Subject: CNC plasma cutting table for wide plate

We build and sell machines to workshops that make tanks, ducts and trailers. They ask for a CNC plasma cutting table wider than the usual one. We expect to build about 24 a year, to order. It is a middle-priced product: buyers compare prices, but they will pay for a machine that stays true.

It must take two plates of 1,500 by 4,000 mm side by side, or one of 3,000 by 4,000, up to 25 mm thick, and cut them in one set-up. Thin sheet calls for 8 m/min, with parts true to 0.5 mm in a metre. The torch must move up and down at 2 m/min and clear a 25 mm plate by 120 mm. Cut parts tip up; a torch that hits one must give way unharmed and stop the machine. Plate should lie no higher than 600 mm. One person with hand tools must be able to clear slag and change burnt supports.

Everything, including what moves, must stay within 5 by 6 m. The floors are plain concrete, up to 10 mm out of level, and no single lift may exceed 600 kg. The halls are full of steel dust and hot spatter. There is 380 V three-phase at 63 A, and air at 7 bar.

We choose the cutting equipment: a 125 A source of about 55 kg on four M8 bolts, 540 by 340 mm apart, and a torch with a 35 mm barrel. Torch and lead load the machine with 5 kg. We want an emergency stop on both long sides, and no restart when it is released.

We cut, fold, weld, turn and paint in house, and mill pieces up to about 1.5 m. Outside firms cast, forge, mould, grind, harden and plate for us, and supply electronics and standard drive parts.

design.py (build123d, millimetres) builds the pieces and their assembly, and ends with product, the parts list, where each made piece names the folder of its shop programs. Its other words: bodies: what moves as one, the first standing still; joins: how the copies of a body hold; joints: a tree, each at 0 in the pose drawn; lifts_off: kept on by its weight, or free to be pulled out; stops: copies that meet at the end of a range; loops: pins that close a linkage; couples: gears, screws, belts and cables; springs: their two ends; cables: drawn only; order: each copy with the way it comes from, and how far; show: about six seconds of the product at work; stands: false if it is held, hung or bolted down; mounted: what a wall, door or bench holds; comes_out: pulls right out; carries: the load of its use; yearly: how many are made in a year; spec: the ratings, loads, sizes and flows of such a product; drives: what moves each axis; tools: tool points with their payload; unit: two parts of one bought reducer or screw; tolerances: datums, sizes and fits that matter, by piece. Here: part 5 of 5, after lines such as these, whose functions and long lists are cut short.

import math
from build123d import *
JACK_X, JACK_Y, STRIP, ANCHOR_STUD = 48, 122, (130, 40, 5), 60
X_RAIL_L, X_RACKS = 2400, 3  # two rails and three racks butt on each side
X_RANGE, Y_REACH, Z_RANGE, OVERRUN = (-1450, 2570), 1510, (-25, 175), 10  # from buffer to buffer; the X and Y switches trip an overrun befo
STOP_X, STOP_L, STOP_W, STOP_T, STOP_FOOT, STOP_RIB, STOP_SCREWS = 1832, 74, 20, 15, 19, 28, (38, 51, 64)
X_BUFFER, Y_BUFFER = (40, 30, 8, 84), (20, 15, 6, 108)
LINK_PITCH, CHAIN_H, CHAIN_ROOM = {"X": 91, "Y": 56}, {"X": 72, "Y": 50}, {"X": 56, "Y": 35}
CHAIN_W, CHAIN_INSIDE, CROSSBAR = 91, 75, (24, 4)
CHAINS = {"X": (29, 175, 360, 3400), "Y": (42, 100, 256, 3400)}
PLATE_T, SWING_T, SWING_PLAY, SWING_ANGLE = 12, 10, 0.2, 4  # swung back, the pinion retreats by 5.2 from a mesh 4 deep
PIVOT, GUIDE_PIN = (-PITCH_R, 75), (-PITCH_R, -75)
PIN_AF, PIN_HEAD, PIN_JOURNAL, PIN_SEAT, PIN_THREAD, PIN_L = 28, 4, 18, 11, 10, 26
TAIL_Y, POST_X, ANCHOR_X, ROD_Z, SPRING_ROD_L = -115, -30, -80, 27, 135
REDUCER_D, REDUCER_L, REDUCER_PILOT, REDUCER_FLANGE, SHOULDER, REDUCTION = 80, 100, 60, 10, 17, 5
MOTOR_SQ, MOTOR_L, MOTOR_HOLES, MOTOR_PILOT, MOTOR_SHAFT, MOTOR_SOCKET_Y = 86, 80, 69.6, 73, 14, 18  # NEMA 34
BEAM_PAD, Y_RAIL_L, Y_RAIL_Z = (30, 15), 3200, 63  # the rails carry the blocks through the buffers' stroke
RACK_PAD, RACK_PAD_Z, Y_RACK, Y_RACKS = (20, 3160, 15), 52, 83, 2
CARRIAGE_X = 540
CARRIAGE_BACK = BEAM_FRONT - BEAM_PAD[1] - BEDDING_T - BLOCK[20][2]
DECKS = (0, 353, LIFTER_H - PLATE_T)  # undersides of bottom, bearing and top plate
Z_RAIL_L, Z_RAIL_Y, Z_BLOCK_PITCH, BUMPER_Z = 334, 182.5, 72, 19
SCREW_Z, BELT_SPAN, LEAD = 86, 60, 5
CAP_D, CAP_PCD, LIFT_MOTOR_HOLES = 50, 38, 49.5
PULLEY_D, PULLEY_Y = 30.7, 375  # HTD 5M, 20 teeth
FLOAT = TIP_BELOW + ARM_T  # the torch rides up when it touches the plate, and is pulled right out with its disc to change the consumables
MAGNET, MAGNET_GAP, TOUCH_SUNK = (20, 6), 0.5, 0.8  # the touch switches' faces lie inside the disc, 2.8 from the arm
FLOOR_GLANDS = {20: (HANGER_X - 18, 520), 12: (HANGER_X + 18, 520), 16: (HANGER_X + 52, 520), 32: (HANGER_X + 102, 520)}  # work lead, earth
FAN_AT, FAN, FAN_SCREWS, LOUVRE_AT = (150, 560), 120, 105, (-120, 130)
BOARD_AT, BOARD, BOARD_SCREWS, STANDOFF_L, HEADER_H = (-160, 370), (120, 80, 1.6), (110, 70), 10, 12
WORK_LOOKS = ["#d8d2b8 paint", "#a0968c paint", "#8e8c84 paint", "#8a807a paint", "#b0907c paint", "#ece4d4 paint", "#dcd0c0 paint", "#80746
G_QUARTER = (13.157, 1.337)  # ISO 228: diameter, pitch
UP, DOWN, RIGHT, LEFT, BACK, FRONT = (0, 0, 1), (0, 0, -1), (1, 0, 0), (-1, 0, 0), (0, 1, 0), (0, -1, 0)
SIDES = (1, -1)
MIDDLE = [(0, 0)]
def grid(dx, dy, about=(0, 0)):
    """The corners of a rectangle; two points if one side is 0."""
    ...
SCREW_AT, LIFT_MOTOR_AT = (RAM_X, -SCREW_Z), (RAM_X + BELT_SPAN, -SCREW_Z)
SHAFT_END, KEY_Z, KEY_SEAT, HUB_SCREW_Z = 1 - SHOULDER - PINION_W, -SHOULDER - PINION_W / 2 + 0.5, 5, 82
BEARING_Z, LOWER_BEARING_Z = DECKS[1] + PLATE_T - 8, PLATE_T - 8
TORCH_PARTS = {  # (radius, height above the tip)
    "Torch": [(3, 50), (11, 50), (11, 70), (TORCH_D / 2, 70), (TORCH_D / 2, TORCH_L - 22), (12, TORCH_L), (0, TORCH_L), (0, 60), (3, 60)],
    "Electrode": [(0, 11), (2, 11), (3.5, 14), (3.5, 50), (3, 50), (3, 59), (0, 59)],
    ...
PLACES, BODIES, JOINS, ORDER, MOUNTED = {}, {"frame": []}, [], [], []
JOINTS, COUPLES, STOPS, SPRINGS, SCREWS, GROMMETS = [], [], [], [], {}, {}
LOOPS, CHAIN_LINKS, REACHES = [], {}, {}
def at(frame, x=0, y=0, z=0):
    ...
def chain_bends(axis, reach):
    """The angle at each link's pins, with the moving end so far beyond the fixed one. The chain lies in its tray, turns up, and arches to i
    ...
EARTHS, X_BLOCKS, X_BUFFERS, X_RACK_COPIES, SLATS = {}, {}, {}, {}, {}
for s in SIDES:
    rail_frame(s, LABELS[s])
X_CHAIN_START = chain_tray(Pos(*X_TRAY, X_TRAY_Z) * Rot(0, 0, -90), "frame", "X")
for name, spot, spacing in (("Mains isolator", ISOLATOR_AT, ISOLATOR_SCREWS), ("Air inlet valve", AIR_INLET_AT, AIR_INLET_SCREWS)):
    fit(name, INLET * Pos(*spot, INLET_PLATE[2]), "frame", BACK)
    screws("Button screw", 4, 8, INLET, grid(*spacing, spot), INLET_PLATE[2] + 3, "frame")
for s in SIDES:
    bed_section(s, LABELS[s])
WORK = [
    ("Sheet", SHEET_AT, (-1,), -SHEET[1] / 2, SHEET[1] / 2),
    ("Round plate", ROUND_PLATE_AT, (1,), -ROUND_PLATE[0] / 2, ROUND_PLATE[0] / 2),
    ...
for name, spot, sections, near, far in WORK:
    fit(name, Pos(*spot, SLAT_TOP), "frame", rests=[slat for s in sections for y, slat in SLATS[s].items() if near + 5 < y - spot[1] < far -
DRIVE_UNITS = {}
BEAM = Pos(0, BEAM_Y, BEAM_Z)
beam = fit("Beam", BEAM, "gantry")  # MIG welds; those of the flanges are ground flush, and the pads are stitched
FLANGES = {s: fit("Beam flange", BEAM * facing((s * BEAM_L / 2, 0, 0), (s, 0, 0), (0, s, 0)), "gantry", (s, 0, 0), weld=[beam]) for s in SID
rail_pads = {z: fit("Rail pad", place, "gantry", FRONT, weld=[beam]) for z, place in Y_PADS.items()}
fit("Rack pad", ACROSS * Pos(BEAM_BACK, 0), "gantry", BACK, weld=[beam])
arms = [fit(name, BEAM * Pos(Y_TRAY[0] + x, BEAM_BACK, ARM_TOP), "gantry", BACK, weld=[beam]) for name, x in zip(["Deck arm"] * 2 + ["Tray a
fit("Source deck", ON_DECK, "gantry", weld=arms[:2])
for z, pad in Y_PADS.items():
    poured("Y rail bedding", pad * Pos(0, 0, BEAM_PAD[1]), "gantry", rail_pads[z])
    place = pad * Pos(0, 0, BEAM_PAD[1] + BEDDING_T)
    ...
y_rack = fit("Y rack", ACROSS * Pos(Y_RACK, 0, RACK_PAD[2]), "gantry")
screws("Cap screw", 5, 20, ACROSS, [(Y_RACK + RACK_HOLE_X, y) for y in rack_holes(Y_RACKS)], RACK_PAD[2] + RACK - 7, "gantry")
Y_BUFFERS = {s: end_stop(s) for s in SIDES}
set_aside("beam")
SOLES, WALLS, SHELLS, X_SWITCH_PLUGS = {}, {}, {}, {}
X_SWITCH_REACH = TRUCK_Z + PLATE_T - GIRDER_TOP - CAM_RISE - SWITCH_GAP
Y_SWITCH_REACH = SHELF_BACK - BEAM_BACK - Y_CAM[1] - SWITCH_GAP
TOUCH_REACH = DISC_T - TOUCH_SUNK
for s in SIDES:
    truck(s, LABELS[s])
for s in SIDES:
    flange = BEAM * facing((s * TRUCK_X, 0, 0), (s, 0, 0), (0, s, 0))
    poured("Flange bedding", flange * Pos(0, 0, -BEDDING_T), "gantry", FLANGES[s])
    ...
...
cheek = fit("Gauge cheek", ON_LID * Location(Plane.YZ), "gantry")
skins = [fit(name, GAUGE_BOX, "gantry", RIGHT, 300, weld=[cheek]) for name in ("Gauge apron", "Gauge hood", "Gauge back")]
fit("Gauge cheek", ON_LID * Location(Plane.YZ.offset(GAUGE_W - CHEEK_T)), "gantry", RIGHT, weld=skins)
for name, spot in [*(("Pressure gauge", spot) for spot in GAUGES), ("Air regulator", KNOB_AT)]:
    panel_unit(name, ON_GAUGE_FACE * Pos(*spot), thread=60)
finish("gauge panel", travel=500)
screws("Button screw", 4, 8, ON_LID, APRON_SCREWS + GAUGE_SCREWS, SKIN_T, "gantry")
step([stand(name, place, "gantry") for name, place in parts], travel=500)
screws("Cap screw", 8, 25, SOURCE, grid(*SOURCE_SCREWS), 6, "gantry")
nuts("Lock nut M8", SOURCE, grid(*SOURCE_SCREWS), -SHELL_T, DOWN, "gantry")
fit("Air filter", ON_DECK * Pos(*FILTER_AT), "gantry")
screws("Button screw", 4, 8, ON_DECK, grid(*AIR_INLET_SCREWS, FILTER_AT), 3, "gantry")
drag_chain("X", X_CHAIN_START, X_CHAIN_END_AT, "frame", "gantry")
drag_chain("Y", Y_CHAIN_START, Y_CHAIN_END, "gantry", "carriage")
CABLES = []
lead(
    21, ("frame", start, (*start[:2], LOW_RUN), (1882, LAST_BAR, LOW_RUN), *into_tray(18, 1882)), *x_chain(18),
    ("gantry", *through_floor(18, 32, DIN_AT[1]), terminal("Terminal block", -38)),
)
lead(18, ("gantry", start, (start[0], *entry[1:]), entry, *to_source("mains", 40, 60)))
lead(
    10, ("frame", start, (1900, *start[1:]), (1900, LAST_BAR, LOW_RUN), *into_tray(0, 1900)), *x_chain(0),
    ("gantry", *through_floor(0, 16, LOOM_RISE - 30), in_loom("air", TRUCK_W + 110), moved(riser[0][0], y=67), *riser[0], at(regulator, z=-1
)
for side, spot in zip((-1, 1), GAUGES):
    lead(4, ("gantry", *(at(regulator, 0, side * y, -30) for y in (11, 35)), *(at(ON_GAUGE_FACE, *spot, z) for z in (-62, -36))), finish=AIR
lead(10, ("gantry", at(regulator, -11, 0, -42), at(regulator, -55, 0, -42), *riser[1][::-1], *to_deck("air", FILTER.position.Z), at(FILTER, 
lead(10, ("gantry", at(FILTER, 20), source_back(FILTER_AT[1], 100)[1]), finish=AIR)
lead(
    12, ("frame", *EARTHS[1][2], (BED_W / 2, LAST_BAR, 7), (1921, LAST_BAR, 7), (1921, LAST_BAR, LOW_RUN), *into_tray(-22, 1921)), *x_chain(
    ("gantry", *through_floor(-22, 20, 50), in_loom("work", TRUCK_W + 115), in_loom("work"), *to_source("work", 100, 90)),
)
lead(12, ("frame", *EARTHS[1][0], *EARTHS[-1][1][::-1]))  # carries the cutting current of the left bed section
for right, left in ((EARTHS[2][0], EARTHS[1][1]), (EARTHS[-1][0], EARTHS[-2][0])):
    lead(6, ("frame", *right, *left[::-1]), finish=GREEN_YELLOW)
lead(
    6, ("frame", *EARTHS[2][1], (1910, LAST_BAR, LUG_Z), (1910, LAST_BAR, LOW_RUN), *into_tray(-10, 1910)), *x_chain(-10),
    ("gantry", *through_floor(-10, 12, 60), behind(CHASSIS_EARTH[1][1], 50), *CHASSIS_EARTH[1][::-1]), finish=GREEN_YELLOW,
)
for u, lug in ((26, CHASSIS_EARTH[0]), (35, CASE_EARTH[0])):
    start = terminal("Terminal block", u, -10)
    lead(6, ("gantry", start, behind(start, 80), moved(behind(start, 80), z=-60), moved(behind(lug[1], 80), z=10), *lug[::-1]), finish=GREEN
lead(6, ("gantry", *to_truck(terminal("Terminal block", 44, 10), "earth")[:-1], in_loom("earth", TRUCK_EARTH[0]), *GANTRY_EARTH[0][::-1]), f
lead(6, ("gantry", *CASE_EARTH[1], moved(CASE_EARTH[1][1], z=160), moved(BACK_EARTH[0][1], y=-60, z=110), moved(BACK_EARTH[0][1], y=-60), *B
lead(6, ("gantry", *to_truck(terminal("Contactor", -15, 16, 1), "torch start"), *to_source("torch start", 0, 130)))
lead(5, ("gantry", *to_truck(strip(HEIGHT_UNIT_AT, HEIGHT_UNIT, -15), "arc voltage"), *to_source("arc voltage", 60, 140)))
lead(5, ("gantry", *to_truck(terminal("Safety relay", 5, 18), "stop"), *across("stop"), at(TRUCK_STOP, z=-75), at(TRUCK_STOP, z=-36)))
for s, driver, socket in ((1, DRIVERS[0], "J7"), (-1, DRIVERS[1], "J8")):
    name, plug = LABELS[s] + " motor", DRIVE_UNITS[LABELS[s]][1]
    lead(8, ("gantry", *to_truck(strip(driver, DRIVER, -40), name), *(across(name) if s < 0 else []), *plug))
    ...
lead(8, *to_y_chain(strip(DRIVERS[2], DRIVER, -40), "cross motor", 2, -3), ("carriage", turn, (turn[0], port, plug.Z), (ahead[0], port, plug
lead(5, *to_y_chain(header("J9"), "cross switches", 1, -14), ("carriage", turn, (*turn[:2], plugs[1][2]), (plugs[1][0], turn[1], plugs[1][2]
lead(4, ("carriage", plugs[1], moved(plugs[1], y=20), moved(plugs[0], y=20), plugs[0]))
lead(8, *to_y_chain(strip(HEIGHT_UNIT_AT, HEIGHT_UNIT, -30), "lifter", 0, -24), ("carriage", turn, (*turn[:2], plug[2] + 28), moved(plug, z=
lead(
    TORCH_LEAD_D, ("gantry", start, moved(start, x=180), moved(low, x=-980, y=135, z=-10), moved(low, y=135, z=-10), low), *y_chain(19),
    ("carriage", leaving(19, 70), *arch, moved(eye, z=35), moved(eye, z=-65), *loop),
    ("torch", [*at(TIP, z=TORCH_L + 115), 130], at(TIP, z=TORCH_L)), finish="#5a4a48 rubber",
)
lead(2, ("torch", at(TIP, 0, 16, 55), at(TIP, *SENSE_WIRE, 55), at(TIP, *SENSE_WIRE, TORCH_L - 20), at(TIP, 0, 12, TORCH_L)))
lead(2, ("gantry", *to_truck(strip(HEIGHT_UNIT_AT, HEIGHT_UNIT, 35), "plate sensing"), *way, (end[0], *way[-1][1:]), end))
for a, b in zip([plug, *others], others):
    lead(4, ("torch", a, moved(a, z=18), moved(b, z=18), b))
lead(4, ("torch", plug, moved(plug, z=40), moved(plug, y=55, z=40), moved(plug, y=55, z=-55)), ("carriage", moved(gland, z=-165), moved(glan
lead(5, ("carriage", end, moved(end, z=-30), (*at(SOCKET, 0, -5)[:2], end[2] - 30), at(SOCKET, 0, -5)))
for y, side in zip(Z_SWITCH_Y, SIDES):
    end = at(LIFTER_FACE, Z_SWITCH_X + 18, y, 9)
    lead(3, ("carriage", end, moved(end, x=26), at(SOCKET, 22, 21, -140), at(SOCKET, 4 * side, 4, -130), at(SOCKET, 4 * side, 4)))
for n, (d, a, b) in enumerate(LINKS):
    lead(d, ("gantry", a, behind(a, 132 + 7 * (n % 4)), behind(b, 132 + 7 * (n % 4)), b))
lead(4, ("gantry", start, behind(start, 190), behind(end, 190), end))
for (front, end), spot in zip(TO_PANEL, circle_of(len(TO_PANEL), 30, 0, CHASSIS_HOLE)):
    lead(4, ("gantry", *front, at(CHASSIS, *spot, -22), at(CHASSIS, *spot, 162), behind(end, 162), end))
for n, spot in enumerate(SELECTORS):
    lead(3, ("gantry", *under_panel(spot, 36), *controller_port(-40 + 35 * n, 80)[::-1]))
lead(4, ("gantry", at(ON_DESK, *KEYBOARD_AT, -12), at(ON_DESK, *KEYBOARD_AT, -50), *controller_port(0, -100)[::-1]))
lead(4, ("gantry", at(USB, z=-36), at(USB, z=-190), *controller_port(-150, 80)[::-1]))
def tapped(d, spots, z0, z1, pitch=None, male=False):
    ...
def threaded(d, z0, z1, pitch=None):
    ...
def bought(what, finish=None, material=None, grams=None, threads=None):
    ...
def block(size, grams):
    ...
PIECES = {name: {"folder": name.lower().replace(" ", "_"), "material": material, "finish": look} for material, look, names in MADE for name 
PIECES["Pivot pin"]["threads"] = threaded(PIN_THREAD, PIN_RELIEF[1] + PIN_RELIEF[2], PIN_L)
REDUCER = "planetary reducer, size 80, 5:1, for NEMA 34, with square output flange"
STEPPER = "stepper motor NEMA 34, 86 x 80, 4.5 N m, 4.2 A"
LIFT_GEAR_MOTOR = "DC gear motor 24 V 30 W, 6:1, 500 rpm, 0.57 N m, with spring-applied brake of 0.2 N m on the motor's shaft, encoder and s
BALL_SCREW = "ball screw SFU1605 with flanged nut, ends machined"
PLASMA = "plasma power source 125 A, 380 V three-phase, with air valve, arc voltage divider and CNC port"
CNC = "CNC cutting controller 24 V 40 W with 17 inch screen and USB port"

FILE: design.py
BARREL_SWITCH = "inductive proximity switch M12, shielded for flush mounting, extended range 4 mm, NPN, 24 V, with lock nut and plug"
PANEL_THREAD = threaded(22, 0, -36, 1)
PIECES |= SCREWS | {
    "Nut M12": bought("ISO4032 M12"),
    "Nut M8": bought("ISO4032 M8"),
    "Lock nut M8": bought("ISO7040 M8"),
    "Lock nut M10": bought("ISO7040 M10"),
    "Clinch nut": bought("CLINCH M4"),
    "Lock nut M6": bought("ISO7040 M6"),
    "Set screw with nylon patch": bought("ISO4026 M4x5"),
    "Spring rod": bought(f"ROD M8x{SPRING_ROD_L}"),
    "Spring washer": bought("large washer ISO 7093, 8.4 x 24 x 2", "zinc steel", "steel"),
    "Dowel": bought("ISO2338 8x24"),
    "Lifter dowel": bought("ISO2338 6x20"),
    "Key": bought("parallel key DIN 6885 A 5 x 5 x 18", "steel", "steel"),
    "Standoff": bought(f"STANDOFF M3x{STANDOFF_L}"),
    "Gland M16": bought("GLAND M16"),
    "Gland M12": bought("GLAND M12"),
    **{f"Gland M{d}": bought(f"cable gland M{d} x 1.5, IP68", "black plastic", "PA6", threads=threaded(d, 0, -8, 1.5)) for d in (20, 32)},
    **{f"Gland nut M{d}": bought(f"lock nut M{d} x 1.5 for a cable gland", "chrome", "brass", threads=tapped(d, MIDDLE, 0, 5, 1.5)) for d in FLOOR_GLANDS},
    **{f"{name} bedding": bought("pourable epoxy chocking resin", "grey plastic", "epoxy", grams) for name, grams in (("X rail", 1330), ("Y rail", 380), ("Flange", 160))},
    "Console gasket": bought("self-adhesive EPDM foam gasket tape 25 x 3, squeezed to 2", "black rubber", "foam"),
    "Name plate": bought("self-adhesive aluminium name plate", "aluminium", "aluminium"),
    "Holder magnet": bought("neodymium pot magnet 20 x 6 in a steel cup, M4, 130 N in contact, 45 N across 0.5", "chrome", "steel", 14, tapped(4, MIDDLE, MAGNET[1], 0)),
    "Bumper": bought("FOOT 10x3"),
    "Floor anchor": bought("bonded anchor stud M12, drawn from the floor up", "zinc steel", "steel", threads=threaded(12, 0, ANCHOR_STUD)),
    "Buffer": bought("rubber buffer 20 x 15 with M6 stud", "black rubber", "rubber", 14, threaded(Y_BUFFER[2], 0, -STOP_T)),
    "Gantry buffer": bought("rubber buffer 40 x 30 on a steel disc with M8 stud, 55 Shore", "black rubber", "rubber", 70, threaded(X_BUFFER[2], 0, -STOP_T)),
    **{name: bought(what, "black rubber", "rubber") for name, what in GROMMETS.items()},
    "Serrated lock washer M8": bought("serrated lock washer DIN 6798 A 8.4", "zinc steel", "steel"),
    "Serrated lock washer M6": bought("serrated lock washer DIN 6798 A 6.4", "zinc steel", "steel"),
    "Cable lug M8": bought("cable lug 10 to 35 mm2, M8", "copper", "copper"),
    "Cable lug M6": bought("crimp cable lug 10 mm2, M6", "copper", "copper"),
    "X rail": bought(f"profile rail HGR25 x {X_RAIL_L}", "steel", "steel"),
    "Y rail": bought(f"profile rail HGR20 x {Y_RAIL_L}", "steel", "steel"),
    "Z rail": bought(f"profile rail HGR15 x {Z_RAIL_L}", "steel", "steel"),
    "X block": block(25, 510),
    "Y block": block(20, 300),
    "Z block": block(15, 180),
    "X rack": bought(f"gear rack module 2, 20 x 20, C45, hardened teeth, drilled, {X_RACKS} lengths", "steel", "steel"),
    "Y rack": bought(f"gear rack module 2, 20 x 20, C45, hardened teeth, drilled, {Y_RACKS} lengths", "steel", "steel"),
    "Pinion": bought("spur gear module 2, 20 teeth, C45, induction-hardened teeth, bore 16 H7 with keyway DIN 6885", "steel", "steel"),
    "Reducer": bought(REDUCER, "aluminium", "aluminium", 1750, tapped(5, grid(MOTOR_HOLES, MOTOR_HOLES), REDUCER_L, REDUCER_L - 12)),
    "Reducer output": bought(REDUCER, "steel", "steel", 350, tapped(5, MIDDLE, SHAFT_END, SHAFT_END + 15)),
    "Reducer input": bought(REDUCER, "steel", "steel", 140, [{"male": False, "d": 4, "pitch": 0.7, "from": [-12.5, 0, HUB_SCREW_Z], "to": [-7, 0, HUB_SCREW_Z]}]),
    "Stepper motor": bought(STEPPER, "black paint", "steel", 1600),
    "Stepper rotor": bought(STEPPER, "steel", "steel", 700),
    "Ball screw": bought(BALL_SCREW, "steel", "steel", threads=threaded(12, ON_BEARING, PULLEY_Y, 1)),
    "Ball nut": bought(BALL_SCREW, "steel", "steel"),
    "Bearing nut": bought("self-locking slotted nut M12 x 1", "blackened steel", "steel", threads=tapped(12, MIDDLE, 0, 8, 1)),
    **{f"{name} bearing {ring} ring": bought(f"BEARING {number}") for name, number in (("Upper", 6001), ("Lower", 6000)) for ring in ("inner", "outer")},
    "Lift motor": bought(LIFT_GEAR_MOTOR, "black paint", "steel", 1400, tapped(5, grid(LIFT_MOTOR_HOLES, LIFT_MOTOR_HOLES), 0, -10)),
    "Lift motor shaft": bought(LIFT_GEAR_MOTOR, "steel", "steel", 50),
    "Pulley": bought("toothed pulley HTD 5M, 20 teeth, bore 10", "aluminium", "aluminium", threads=[{"male": False, "d": 4, "pitch": 0.7, "from": [10.5, 0, 4.5], "to": [5, 0, 4.5]}]),
    "Belt": bought("toothed belt HTD 220-5M-9", "black rubber", "rubber"),
    "X limit switch": bought(BARREL_SWITCH + ", as home and limit switch of X", "chrome", "brass", 40, threaded(12, 0, -X_SWITCH_REACH, 1)),
    "Y limit switch": bought(BARREL_SWITCH + ", as home and limit switch of Y", "chrome", "brass", 40, threaded(12, 0, -Y_SWITCH_REACH, 1)),
    "Touch switch": bought(BARREL_SWITCH, "chrome", "brass", 40, threaded(12, 0, -TOUCH_REACH, 1)),
    "Z limit switch": bought("inductive proximity switch SN04-N, 4 mm, 24 V", "#2a56b0 plastic", "ABS", 20),
    **{name: bought("plasma machine torch 125 A, 35 mm barrel, with consumables and ohmic retaining cap", *(("black plastic", "bakelite") if name in ("Torch", "Swirl ring") else ("copper", "copper"))) for name in TORCH_PARTS},
    "Plasma source": bought(PLASMA, "#4c9a48 paint", "steel", 46000),
    "Plasma source front": bought(PLASMA, "#2c2c2e plastic", "ABS", 5000),
    "Plasma source handle": bought(PLASMA, "#3a3636 paint", "steel", 500),
    "Plasma source grille": bought(PLASMA, "#2c2c2e plastic", "ABS", 200),
    "Air filter": bought("air filter with water trap and gauge, G1/4, 10 bar", "#34363c paint", "aluminium", 380),
    "Air inlet valve": bought("ball valve G1/4 with quick coupling, 10 bar", "brass", "brass", 260),
    "Air regulator": bought("panel pressure regulator G1/4, 10 bar", "black plastic", "brass", 180, threaded(22, 0, -56, 1) + tapped(G_QUARTER[0], MIDDLE, -56, -46, G_QUARTER[1])),
    "Pressure gauge": bought("panel pressure gauge 63 mm, 10 bar", "#e6e0d0 paint", "steel", 130, PANEL_THREAD),
    **{f"{axis} chain link": bought(f"drag chain {CHAIN_ROOM[axis]} x {CHAIN_INSIDE}, R{r}, pitch {LINK_PITCH[axis]}, with opening crossbars and dividers: one link", "#3a383a plastic", "PA6-GF30") for axis, (count, r, *lie) in CHAINS.items()},
    **{f"{axis} chain fixed end": bought(f"end bracket with eyes, for a drag chain {room} x {CHAIN_INSIDE}", "black plastic", "PA6-GF30") for axis, room in CHAIN_ROOM.items()},
    **{f"{axis} chain moving end": bought(f"pivoting end bracket with pins, for a drag chain {room} x {CHAIN_INSIDE}", "black plastic", "PA6-GF30") for axis, room in CHAIN_ROOM.items()},
    "Mains isolator": bought("mains isolator 380 V 63 A, four poles, with 50 A fuses, five-pin inlet and cable gland, IP65", "grey plastic", "PC", 1500),
    "Breaker": bought("circuit breaker, three poles, 380 V 50 A, DIN rail clip", "white plastic", "PA6", 380),
    "Control breaker": bought("circuit breaker, one pole and neutral, 220 V 10 A, DIN rail clip", "white plastic", "PA6", 220),
    "Safety relay": bought("emergency stop safety relay 24 V 2.5 W, two channels, monitored manual reset, three make contacts of 6 A, DIN rail clip", "#e8c020 plastic", "PA6", 190),
    "Contactor": bought("contactor 18 A, three poles and a mirror contact, coil 24 V with diode, DIN rail clip", "grey plastic", "PA6", 360),
    "Terminal block": bought("terminal block 380 V 57 A with neutral and earth terminals, DIN rail clip", "grey plastic", "PA6", 220),
    "Control supply": bought("power supply 220 V to 24 V 6.5 A 150 W, DIN rail clip", "aluminium", "aluminium", 620),
    "Drive supply": bought("power supply 220 V to 60 V 13 A 800 W", "aluminium", "aluminium", 1500),
    "Mains filter": bought("mains filter 250 V 10 A", "zinc steel", "steel", 450),
    "Stepper driver": bought("stepper driver DM860, 80 V 7.2 A", "black paint", "aluminium", 570),
    "Height controller": bought("arc voltage height controller 24 V with ohmic plate sensing, 4 A motor bridge, brake output and 3 A fuse", "grey paint", "aluminium", 700),
    "DIN rail": bought("DIN rail 35 x 7.5", "zinc steel", "steel"),
    "Controller": bought(CNC, "black paint", "aluminium", 3600),
    "Screen": bought(CNC, "#c6d0f0 plastic", "glass", 400),
    "Keyboard": bought("sealed panel keyboard, USB 5 V", "#77787e paint", "aluminium", 900),
    "Selector switch": bought("selector switch 22 mm, 24 V", "#d8cfc8 plastic", "PA6", 35, PANEL_THREAD),
    "Reset button": bought("push button 22 mm, 24 V", "#2f8a48 plastic", "PA6", 30, PANEL_THREAD),
    "Emergency stop button": bought("latching emergency stop button 22 mm, two break contacts, 24 V", "#c8201a plastic", "PA6", 55, PANEL_THREAD),
    "Signal lamp": bought("LED signal lamp 24 V 1 W", "white plastic", "PC", 50, PANEL_THREAD),
    "USB socket": bought("panel USB socket 22 mm, 5 V, with dust cap", "black plastic", "PA6", 25, PANEL_THREAD),
    "Ring nut": bought("ring nut M22 x 1", "zinc steel", "steel", threads=tapped(22, MIDDLE, 0, 5, 1)),
    "Fan": bought("fan 120 x 25, 24 V 3 W, with M4 inserts", "black plastic", "PBT-GF30", 160, tapped(4, grid(FAN_SCREWS, FAN_SCREWS), 0, 25)),
    "Intake filter": bought("fan filter 120 x 120 with M4 inserts", "black plastic", "PBT-GF30", 50, tapped(4, grid(FAN_SCREWS, FAN_SCREWS), 0, 12)),
    "Lifter socket": bought("keyed socket and plug M16, 12 pins, 5 A", "chrome", "brass", 35, threaded(16, 0, -PLATE_T, 1)),
    **{name: {**bought(f"steel plate, the customer's work: {name.lower()}", look, "steel"), "prop": True} for (name, *place), look in zip(WORK, WORK_LOOKS)},
}
Y_RANGE = (-Y_REACH - CARRIAGE_X, Y_REACH - CARRIAGE_X)
RAPID = 167  # 10 m/min, at 400 rpm of the steppers
RACK_FORCE = (550, 1000)  # 2.4 N m running and 4.4 N m at most, through 5:1 at 92% on the pinion's radius
CUT = [
    ({"Z": 120}, 1), ({"X": -550, "Y": -250}, 1), ({"Z": 0}, 0.8),
    ({"Y": 400}, 1), ({"X": 100}, 1), ({"Y": -250}, 1), ({"X": -550}, 1),
    ({"Z": 120}, 0.6), ({"X": 400, "Y": -850}, 1.2),
]

def with_chains(moves):
    """Parts each move of X and Y into steps of a link's length, in which the drag chains roll along as their weight lays them."""
    steps, now = [], {"X": 0, "Y": 0}
    drawn = {axis: chain_bends(axis, REACHES[axis]) for axis in now}
    for to, seconds in moves:
        count = math.ceil(max(abs(to.get(axis, v) - v) for axis, v in now.items()) / LINK_PITCH["Y"])
        if not count:
            steps.append({"move": to, "seconds": seconds})
        for left in range(count, 0, -1):
            move = {}
            for axis in to:
                now[axis] += (to[axis] - now[axis]) / left
                bends = chain_bends(axis, REACHES[axis] + now[axis] * (1 if axis == "X" else -1))
                move |= {axis: round(now[axis], 4)} | {link: round(bend - was, 4) for link, bend, was in zip(CHAIN_LINKS[axis], bends, drawn[axis])}
            steps.append({"move": move, "seconds": round(seconds / count, 3), "steady": True})
    return steps


product = {
    "name": "CNC plasma cutting table",
    "yearly": 24,
    "pieces": PIECES,
    "bodies": BODIES,
    "joins": JOINS,
    "joints": [
        {"name": "X", "type": "slide", "on": "frame", "moves": "gantry", "at": at(BEAM), "axis": BACK, "range": X_RANGE},
        {"name": "Y", "type": "slide", "on": "gantry", "moves": "carriage", "at": at(CARRIAGE, y=CARRIAGE_BACK), "axis": RIGHT, "range": Y_RANGE},
        {"name": "Z", "type": "slide", "on": "carriage", "moves": "ram", "at": at(SLIDE), "axis": UP, "range": Z_RANGE},
        {"name": "float", "type": "slide", "on": "ram", "moves": "torch", "at": at(ON_DISC), "axis": UP, "range": [0, FLOAT], "lifts_off": True, "comes_out": True},  # in a collision the disc also tilts off its cones
        {"name": "screw", "type": "hinge", "on": "carriage", "moves": "screw", "at": at(SPINDLE, z=BEARING_Z), "axis": UP},
        {"name": "lift shaft", "type": "hinge", "on": "carriage", "moves": "lift shaft", "at": at(LIFT_MOTOR, z=DECKS[1]), "axis": UP},
        *JOINTS,
    ],
    "stops": [
        *({"joint": "X", "at": end, "between": [SOLES[1], X_BUFFERS[1, s]]} for s, end in zip((-1, 1), X_RANGE)),
        *({"joint": "Y", "at": end, "between": [striker, Y_BUFFERS[s]]} for s, end in zip((-1, 1), Y_RANGE)),
        *({"joint": "Z", "at": end, "between": [f"Z block-{n}", f"Bumper-{n}"]} for n, end in enumerate(Z_RANGE, 1)),  # over plate or a slat the torch touches first, and its switches stop the lifter
        {"joint": "float", "at": 0, "between": ["Holder disc-1", "Seat cone-1"]},
        *STOPS,
    ],
    "loops": LOOPS,
    "couples": [
        *COUPLES,
        {"follows": "screw", "drive": "Z", "ratio": -360 / LEAD, "between": ["Ball screw-1", "Ball nut-1"], "unit": True},
        {"follows": "lift shaft", "drive": "screw", "between": ["Pulley-2", "Pulley-1"], "belt": "Belt-1"},
    ],
    "springs": SPRINGS,
    "drives": [
        {"joint": "X", "by": DRIVE_UNITS["right"][0], "rated": RACK_FORCE[0], "peak": RACK_FORCE[1], "speed": RAPID},
        {"joint": "X", "by": DRIVE_UNITS["left"][0], "rated": RACK_FORCE[0], "peak": RACK_FORCE[1], "speed": RAPID},
        {"joint": "Y", "by": DRIVE_UNITS["cross"][0], "rated": RACK_FORCE[0], "peak": RACK_FORCE[1], "speed": RAPID},
        {"joint": "Z", "by": ["Lift motor-1", "Lift motor shaft-1"], "rated": 400, "peak": 600, "speed": 41},  # 0.57 N m through belt and screw give 610 N
    ],
    "tools": [{"on": "Shield-1", "at": at(TIP), "payload_kg": 5}],
    # Supply rails
    #   380 V three-phase, 45 A on 5 x 10 mm2 chain cable with neutral and earth, fused at 50 A: isolator at the right girder's rear end > X chain > terminal block
    #     > breaker > terminal block > beam > plasma source.
    #   220 V, 10 A: one phase and the neutral of the terminal block > control breaker > mains filter > control supply, and > both contactors > drive supply.
    #   60 V, 13 A: drive supply > three DM860 drivers of 7.2 A > right X, left X and Y stepper, 4.2 A each, on 4 x 1.5 mm2 screened.
    #   24 V, 6.5 A: control supply > controller, height controller, safety relay, fan and relay board, which fuses the switches' supply at 1 A; and > both contactors > lift motor's bridge.
    #   Arc, 125 A: plasma source > Y chain > torch > plate > slats > bed sections and their link > work lead, 35 mm2 > X chain > beam > plasma source.
    # Loads and inputs
    #   Lift motor (1.8 A) with its brake (0.4 A, fed with the bridge, so that it closes when a contactor opens) and encoder, two Z limit switches, three touch switches in series: lifter socket > 12-core cable > height controller.
    #   The shield can stand at the source's 300 V, so it has a wire of its own, rated 1,000 V: retaining cap > torch lead's sleeve > beam > height controller's ohmic input.
    #   The shield finds the plate by electric contact, without pressing on it; the touch switches act on scaled or painted plate, and in a collision.
    #   Four X limit switches, each on its own lead, and two Y limit switches on a shared one: relay board > controller.
    #   Relay board: K1 starts the torch, through a pole of the second contactor and the plasma source's CNC port; K2 feeds the first contactor's coil, K3 the signal lamp.
    # Stop circuit
    #   The stop buttons on the console and on the left truck lie in series, with one contact in each of the safety relay's two channels.
    #   Its contact 13-14 feeds K1 and K2 through J2, 23-24 the second contactor's coil, and 33-34 the controller's stop input, which ends the program and clears its outputs.
    #   Torch, steppers and lift motor stay off when a button is released. The relay closes again only when the reset button, in series with the mirror contacts
    #   of both contactors, is pressed and let go; the axes are then homed, and the cut is started anew.
    #   Earth: inlet > terminal block > right truck, console case with its back, and chassis plate > X chain > right rail frame > bed sections > left rail frame.
    # Air, 7 bar: inlet valve > X chain > regulator, with a gauge on each side > beam > filter > plasma source > torch lead.
    "cables": CABLES,
    "order": ORDER,
    "show": with_chains(CUT),
    "carries": [{"on": list(SLATS[s].values()), "newtons": 11600} for s in SIDES],  # steel plate of 25, the thickest that the source pierces, over a whole section
    "tolerances": {
        "Swing plate": {
            "general": "ISO 2768-mK", "datums": [[0, -45, 0]],
            "features": [*({"at": [*spot, SWING_T / 2], "size": "H7", "position": 0.05} for spot in (*MIDDLE, PIVOT)), {"at": [0, -45, SWING_T], "place": 0.05}],
        },
        "Slide plate": {
            "general": "ISO 2768-mK", "datums": [[0, -45, 0]],
            "features": [{"at": [0, 0, SWING_T / 2], "size": "H7", "position": 0.05}, {"at": [0, -45, SWING_T], "place": 0.05}],
        },
        "Pivot pin": {"general": "ISO 2768-mK", "datums": [[PIN_SEAT / 2 + 1.5, 0, 0]], "features": [{"at": [PIN_JOURNAL / 2 + 2, 0, -SWING_T - SWING_PLAY], "place": 0.05}]},
        "Bearing plate": {"general": "ISO 2768-mK", "features": [{"at": [*SCREW_AT, PLATE_T - 4], "size": "H7", "position": 0.05}]},
        "Lifter bottom": {"general": "ISO 2768-mK", "features": [{"at": [*SCREW_AT, PLATE_T - 4], "size": "H7", "position": 0.05}]},
        "together": [["Beam flange", "Truck wall"], ["Lifter back", "Lifter bottom"], ["Lifter back", "Bearing plate"]],
    },
    "stands": False,
    "mounted": MOUNTED,  # only the rail frames are anchored; the bed sections stand on their pads by their weight
    "spec": {"grams": 1690000, "volts": 380, "watts": 1200},  # the watts are those of the motion, without the plasma source's 24 kW
}
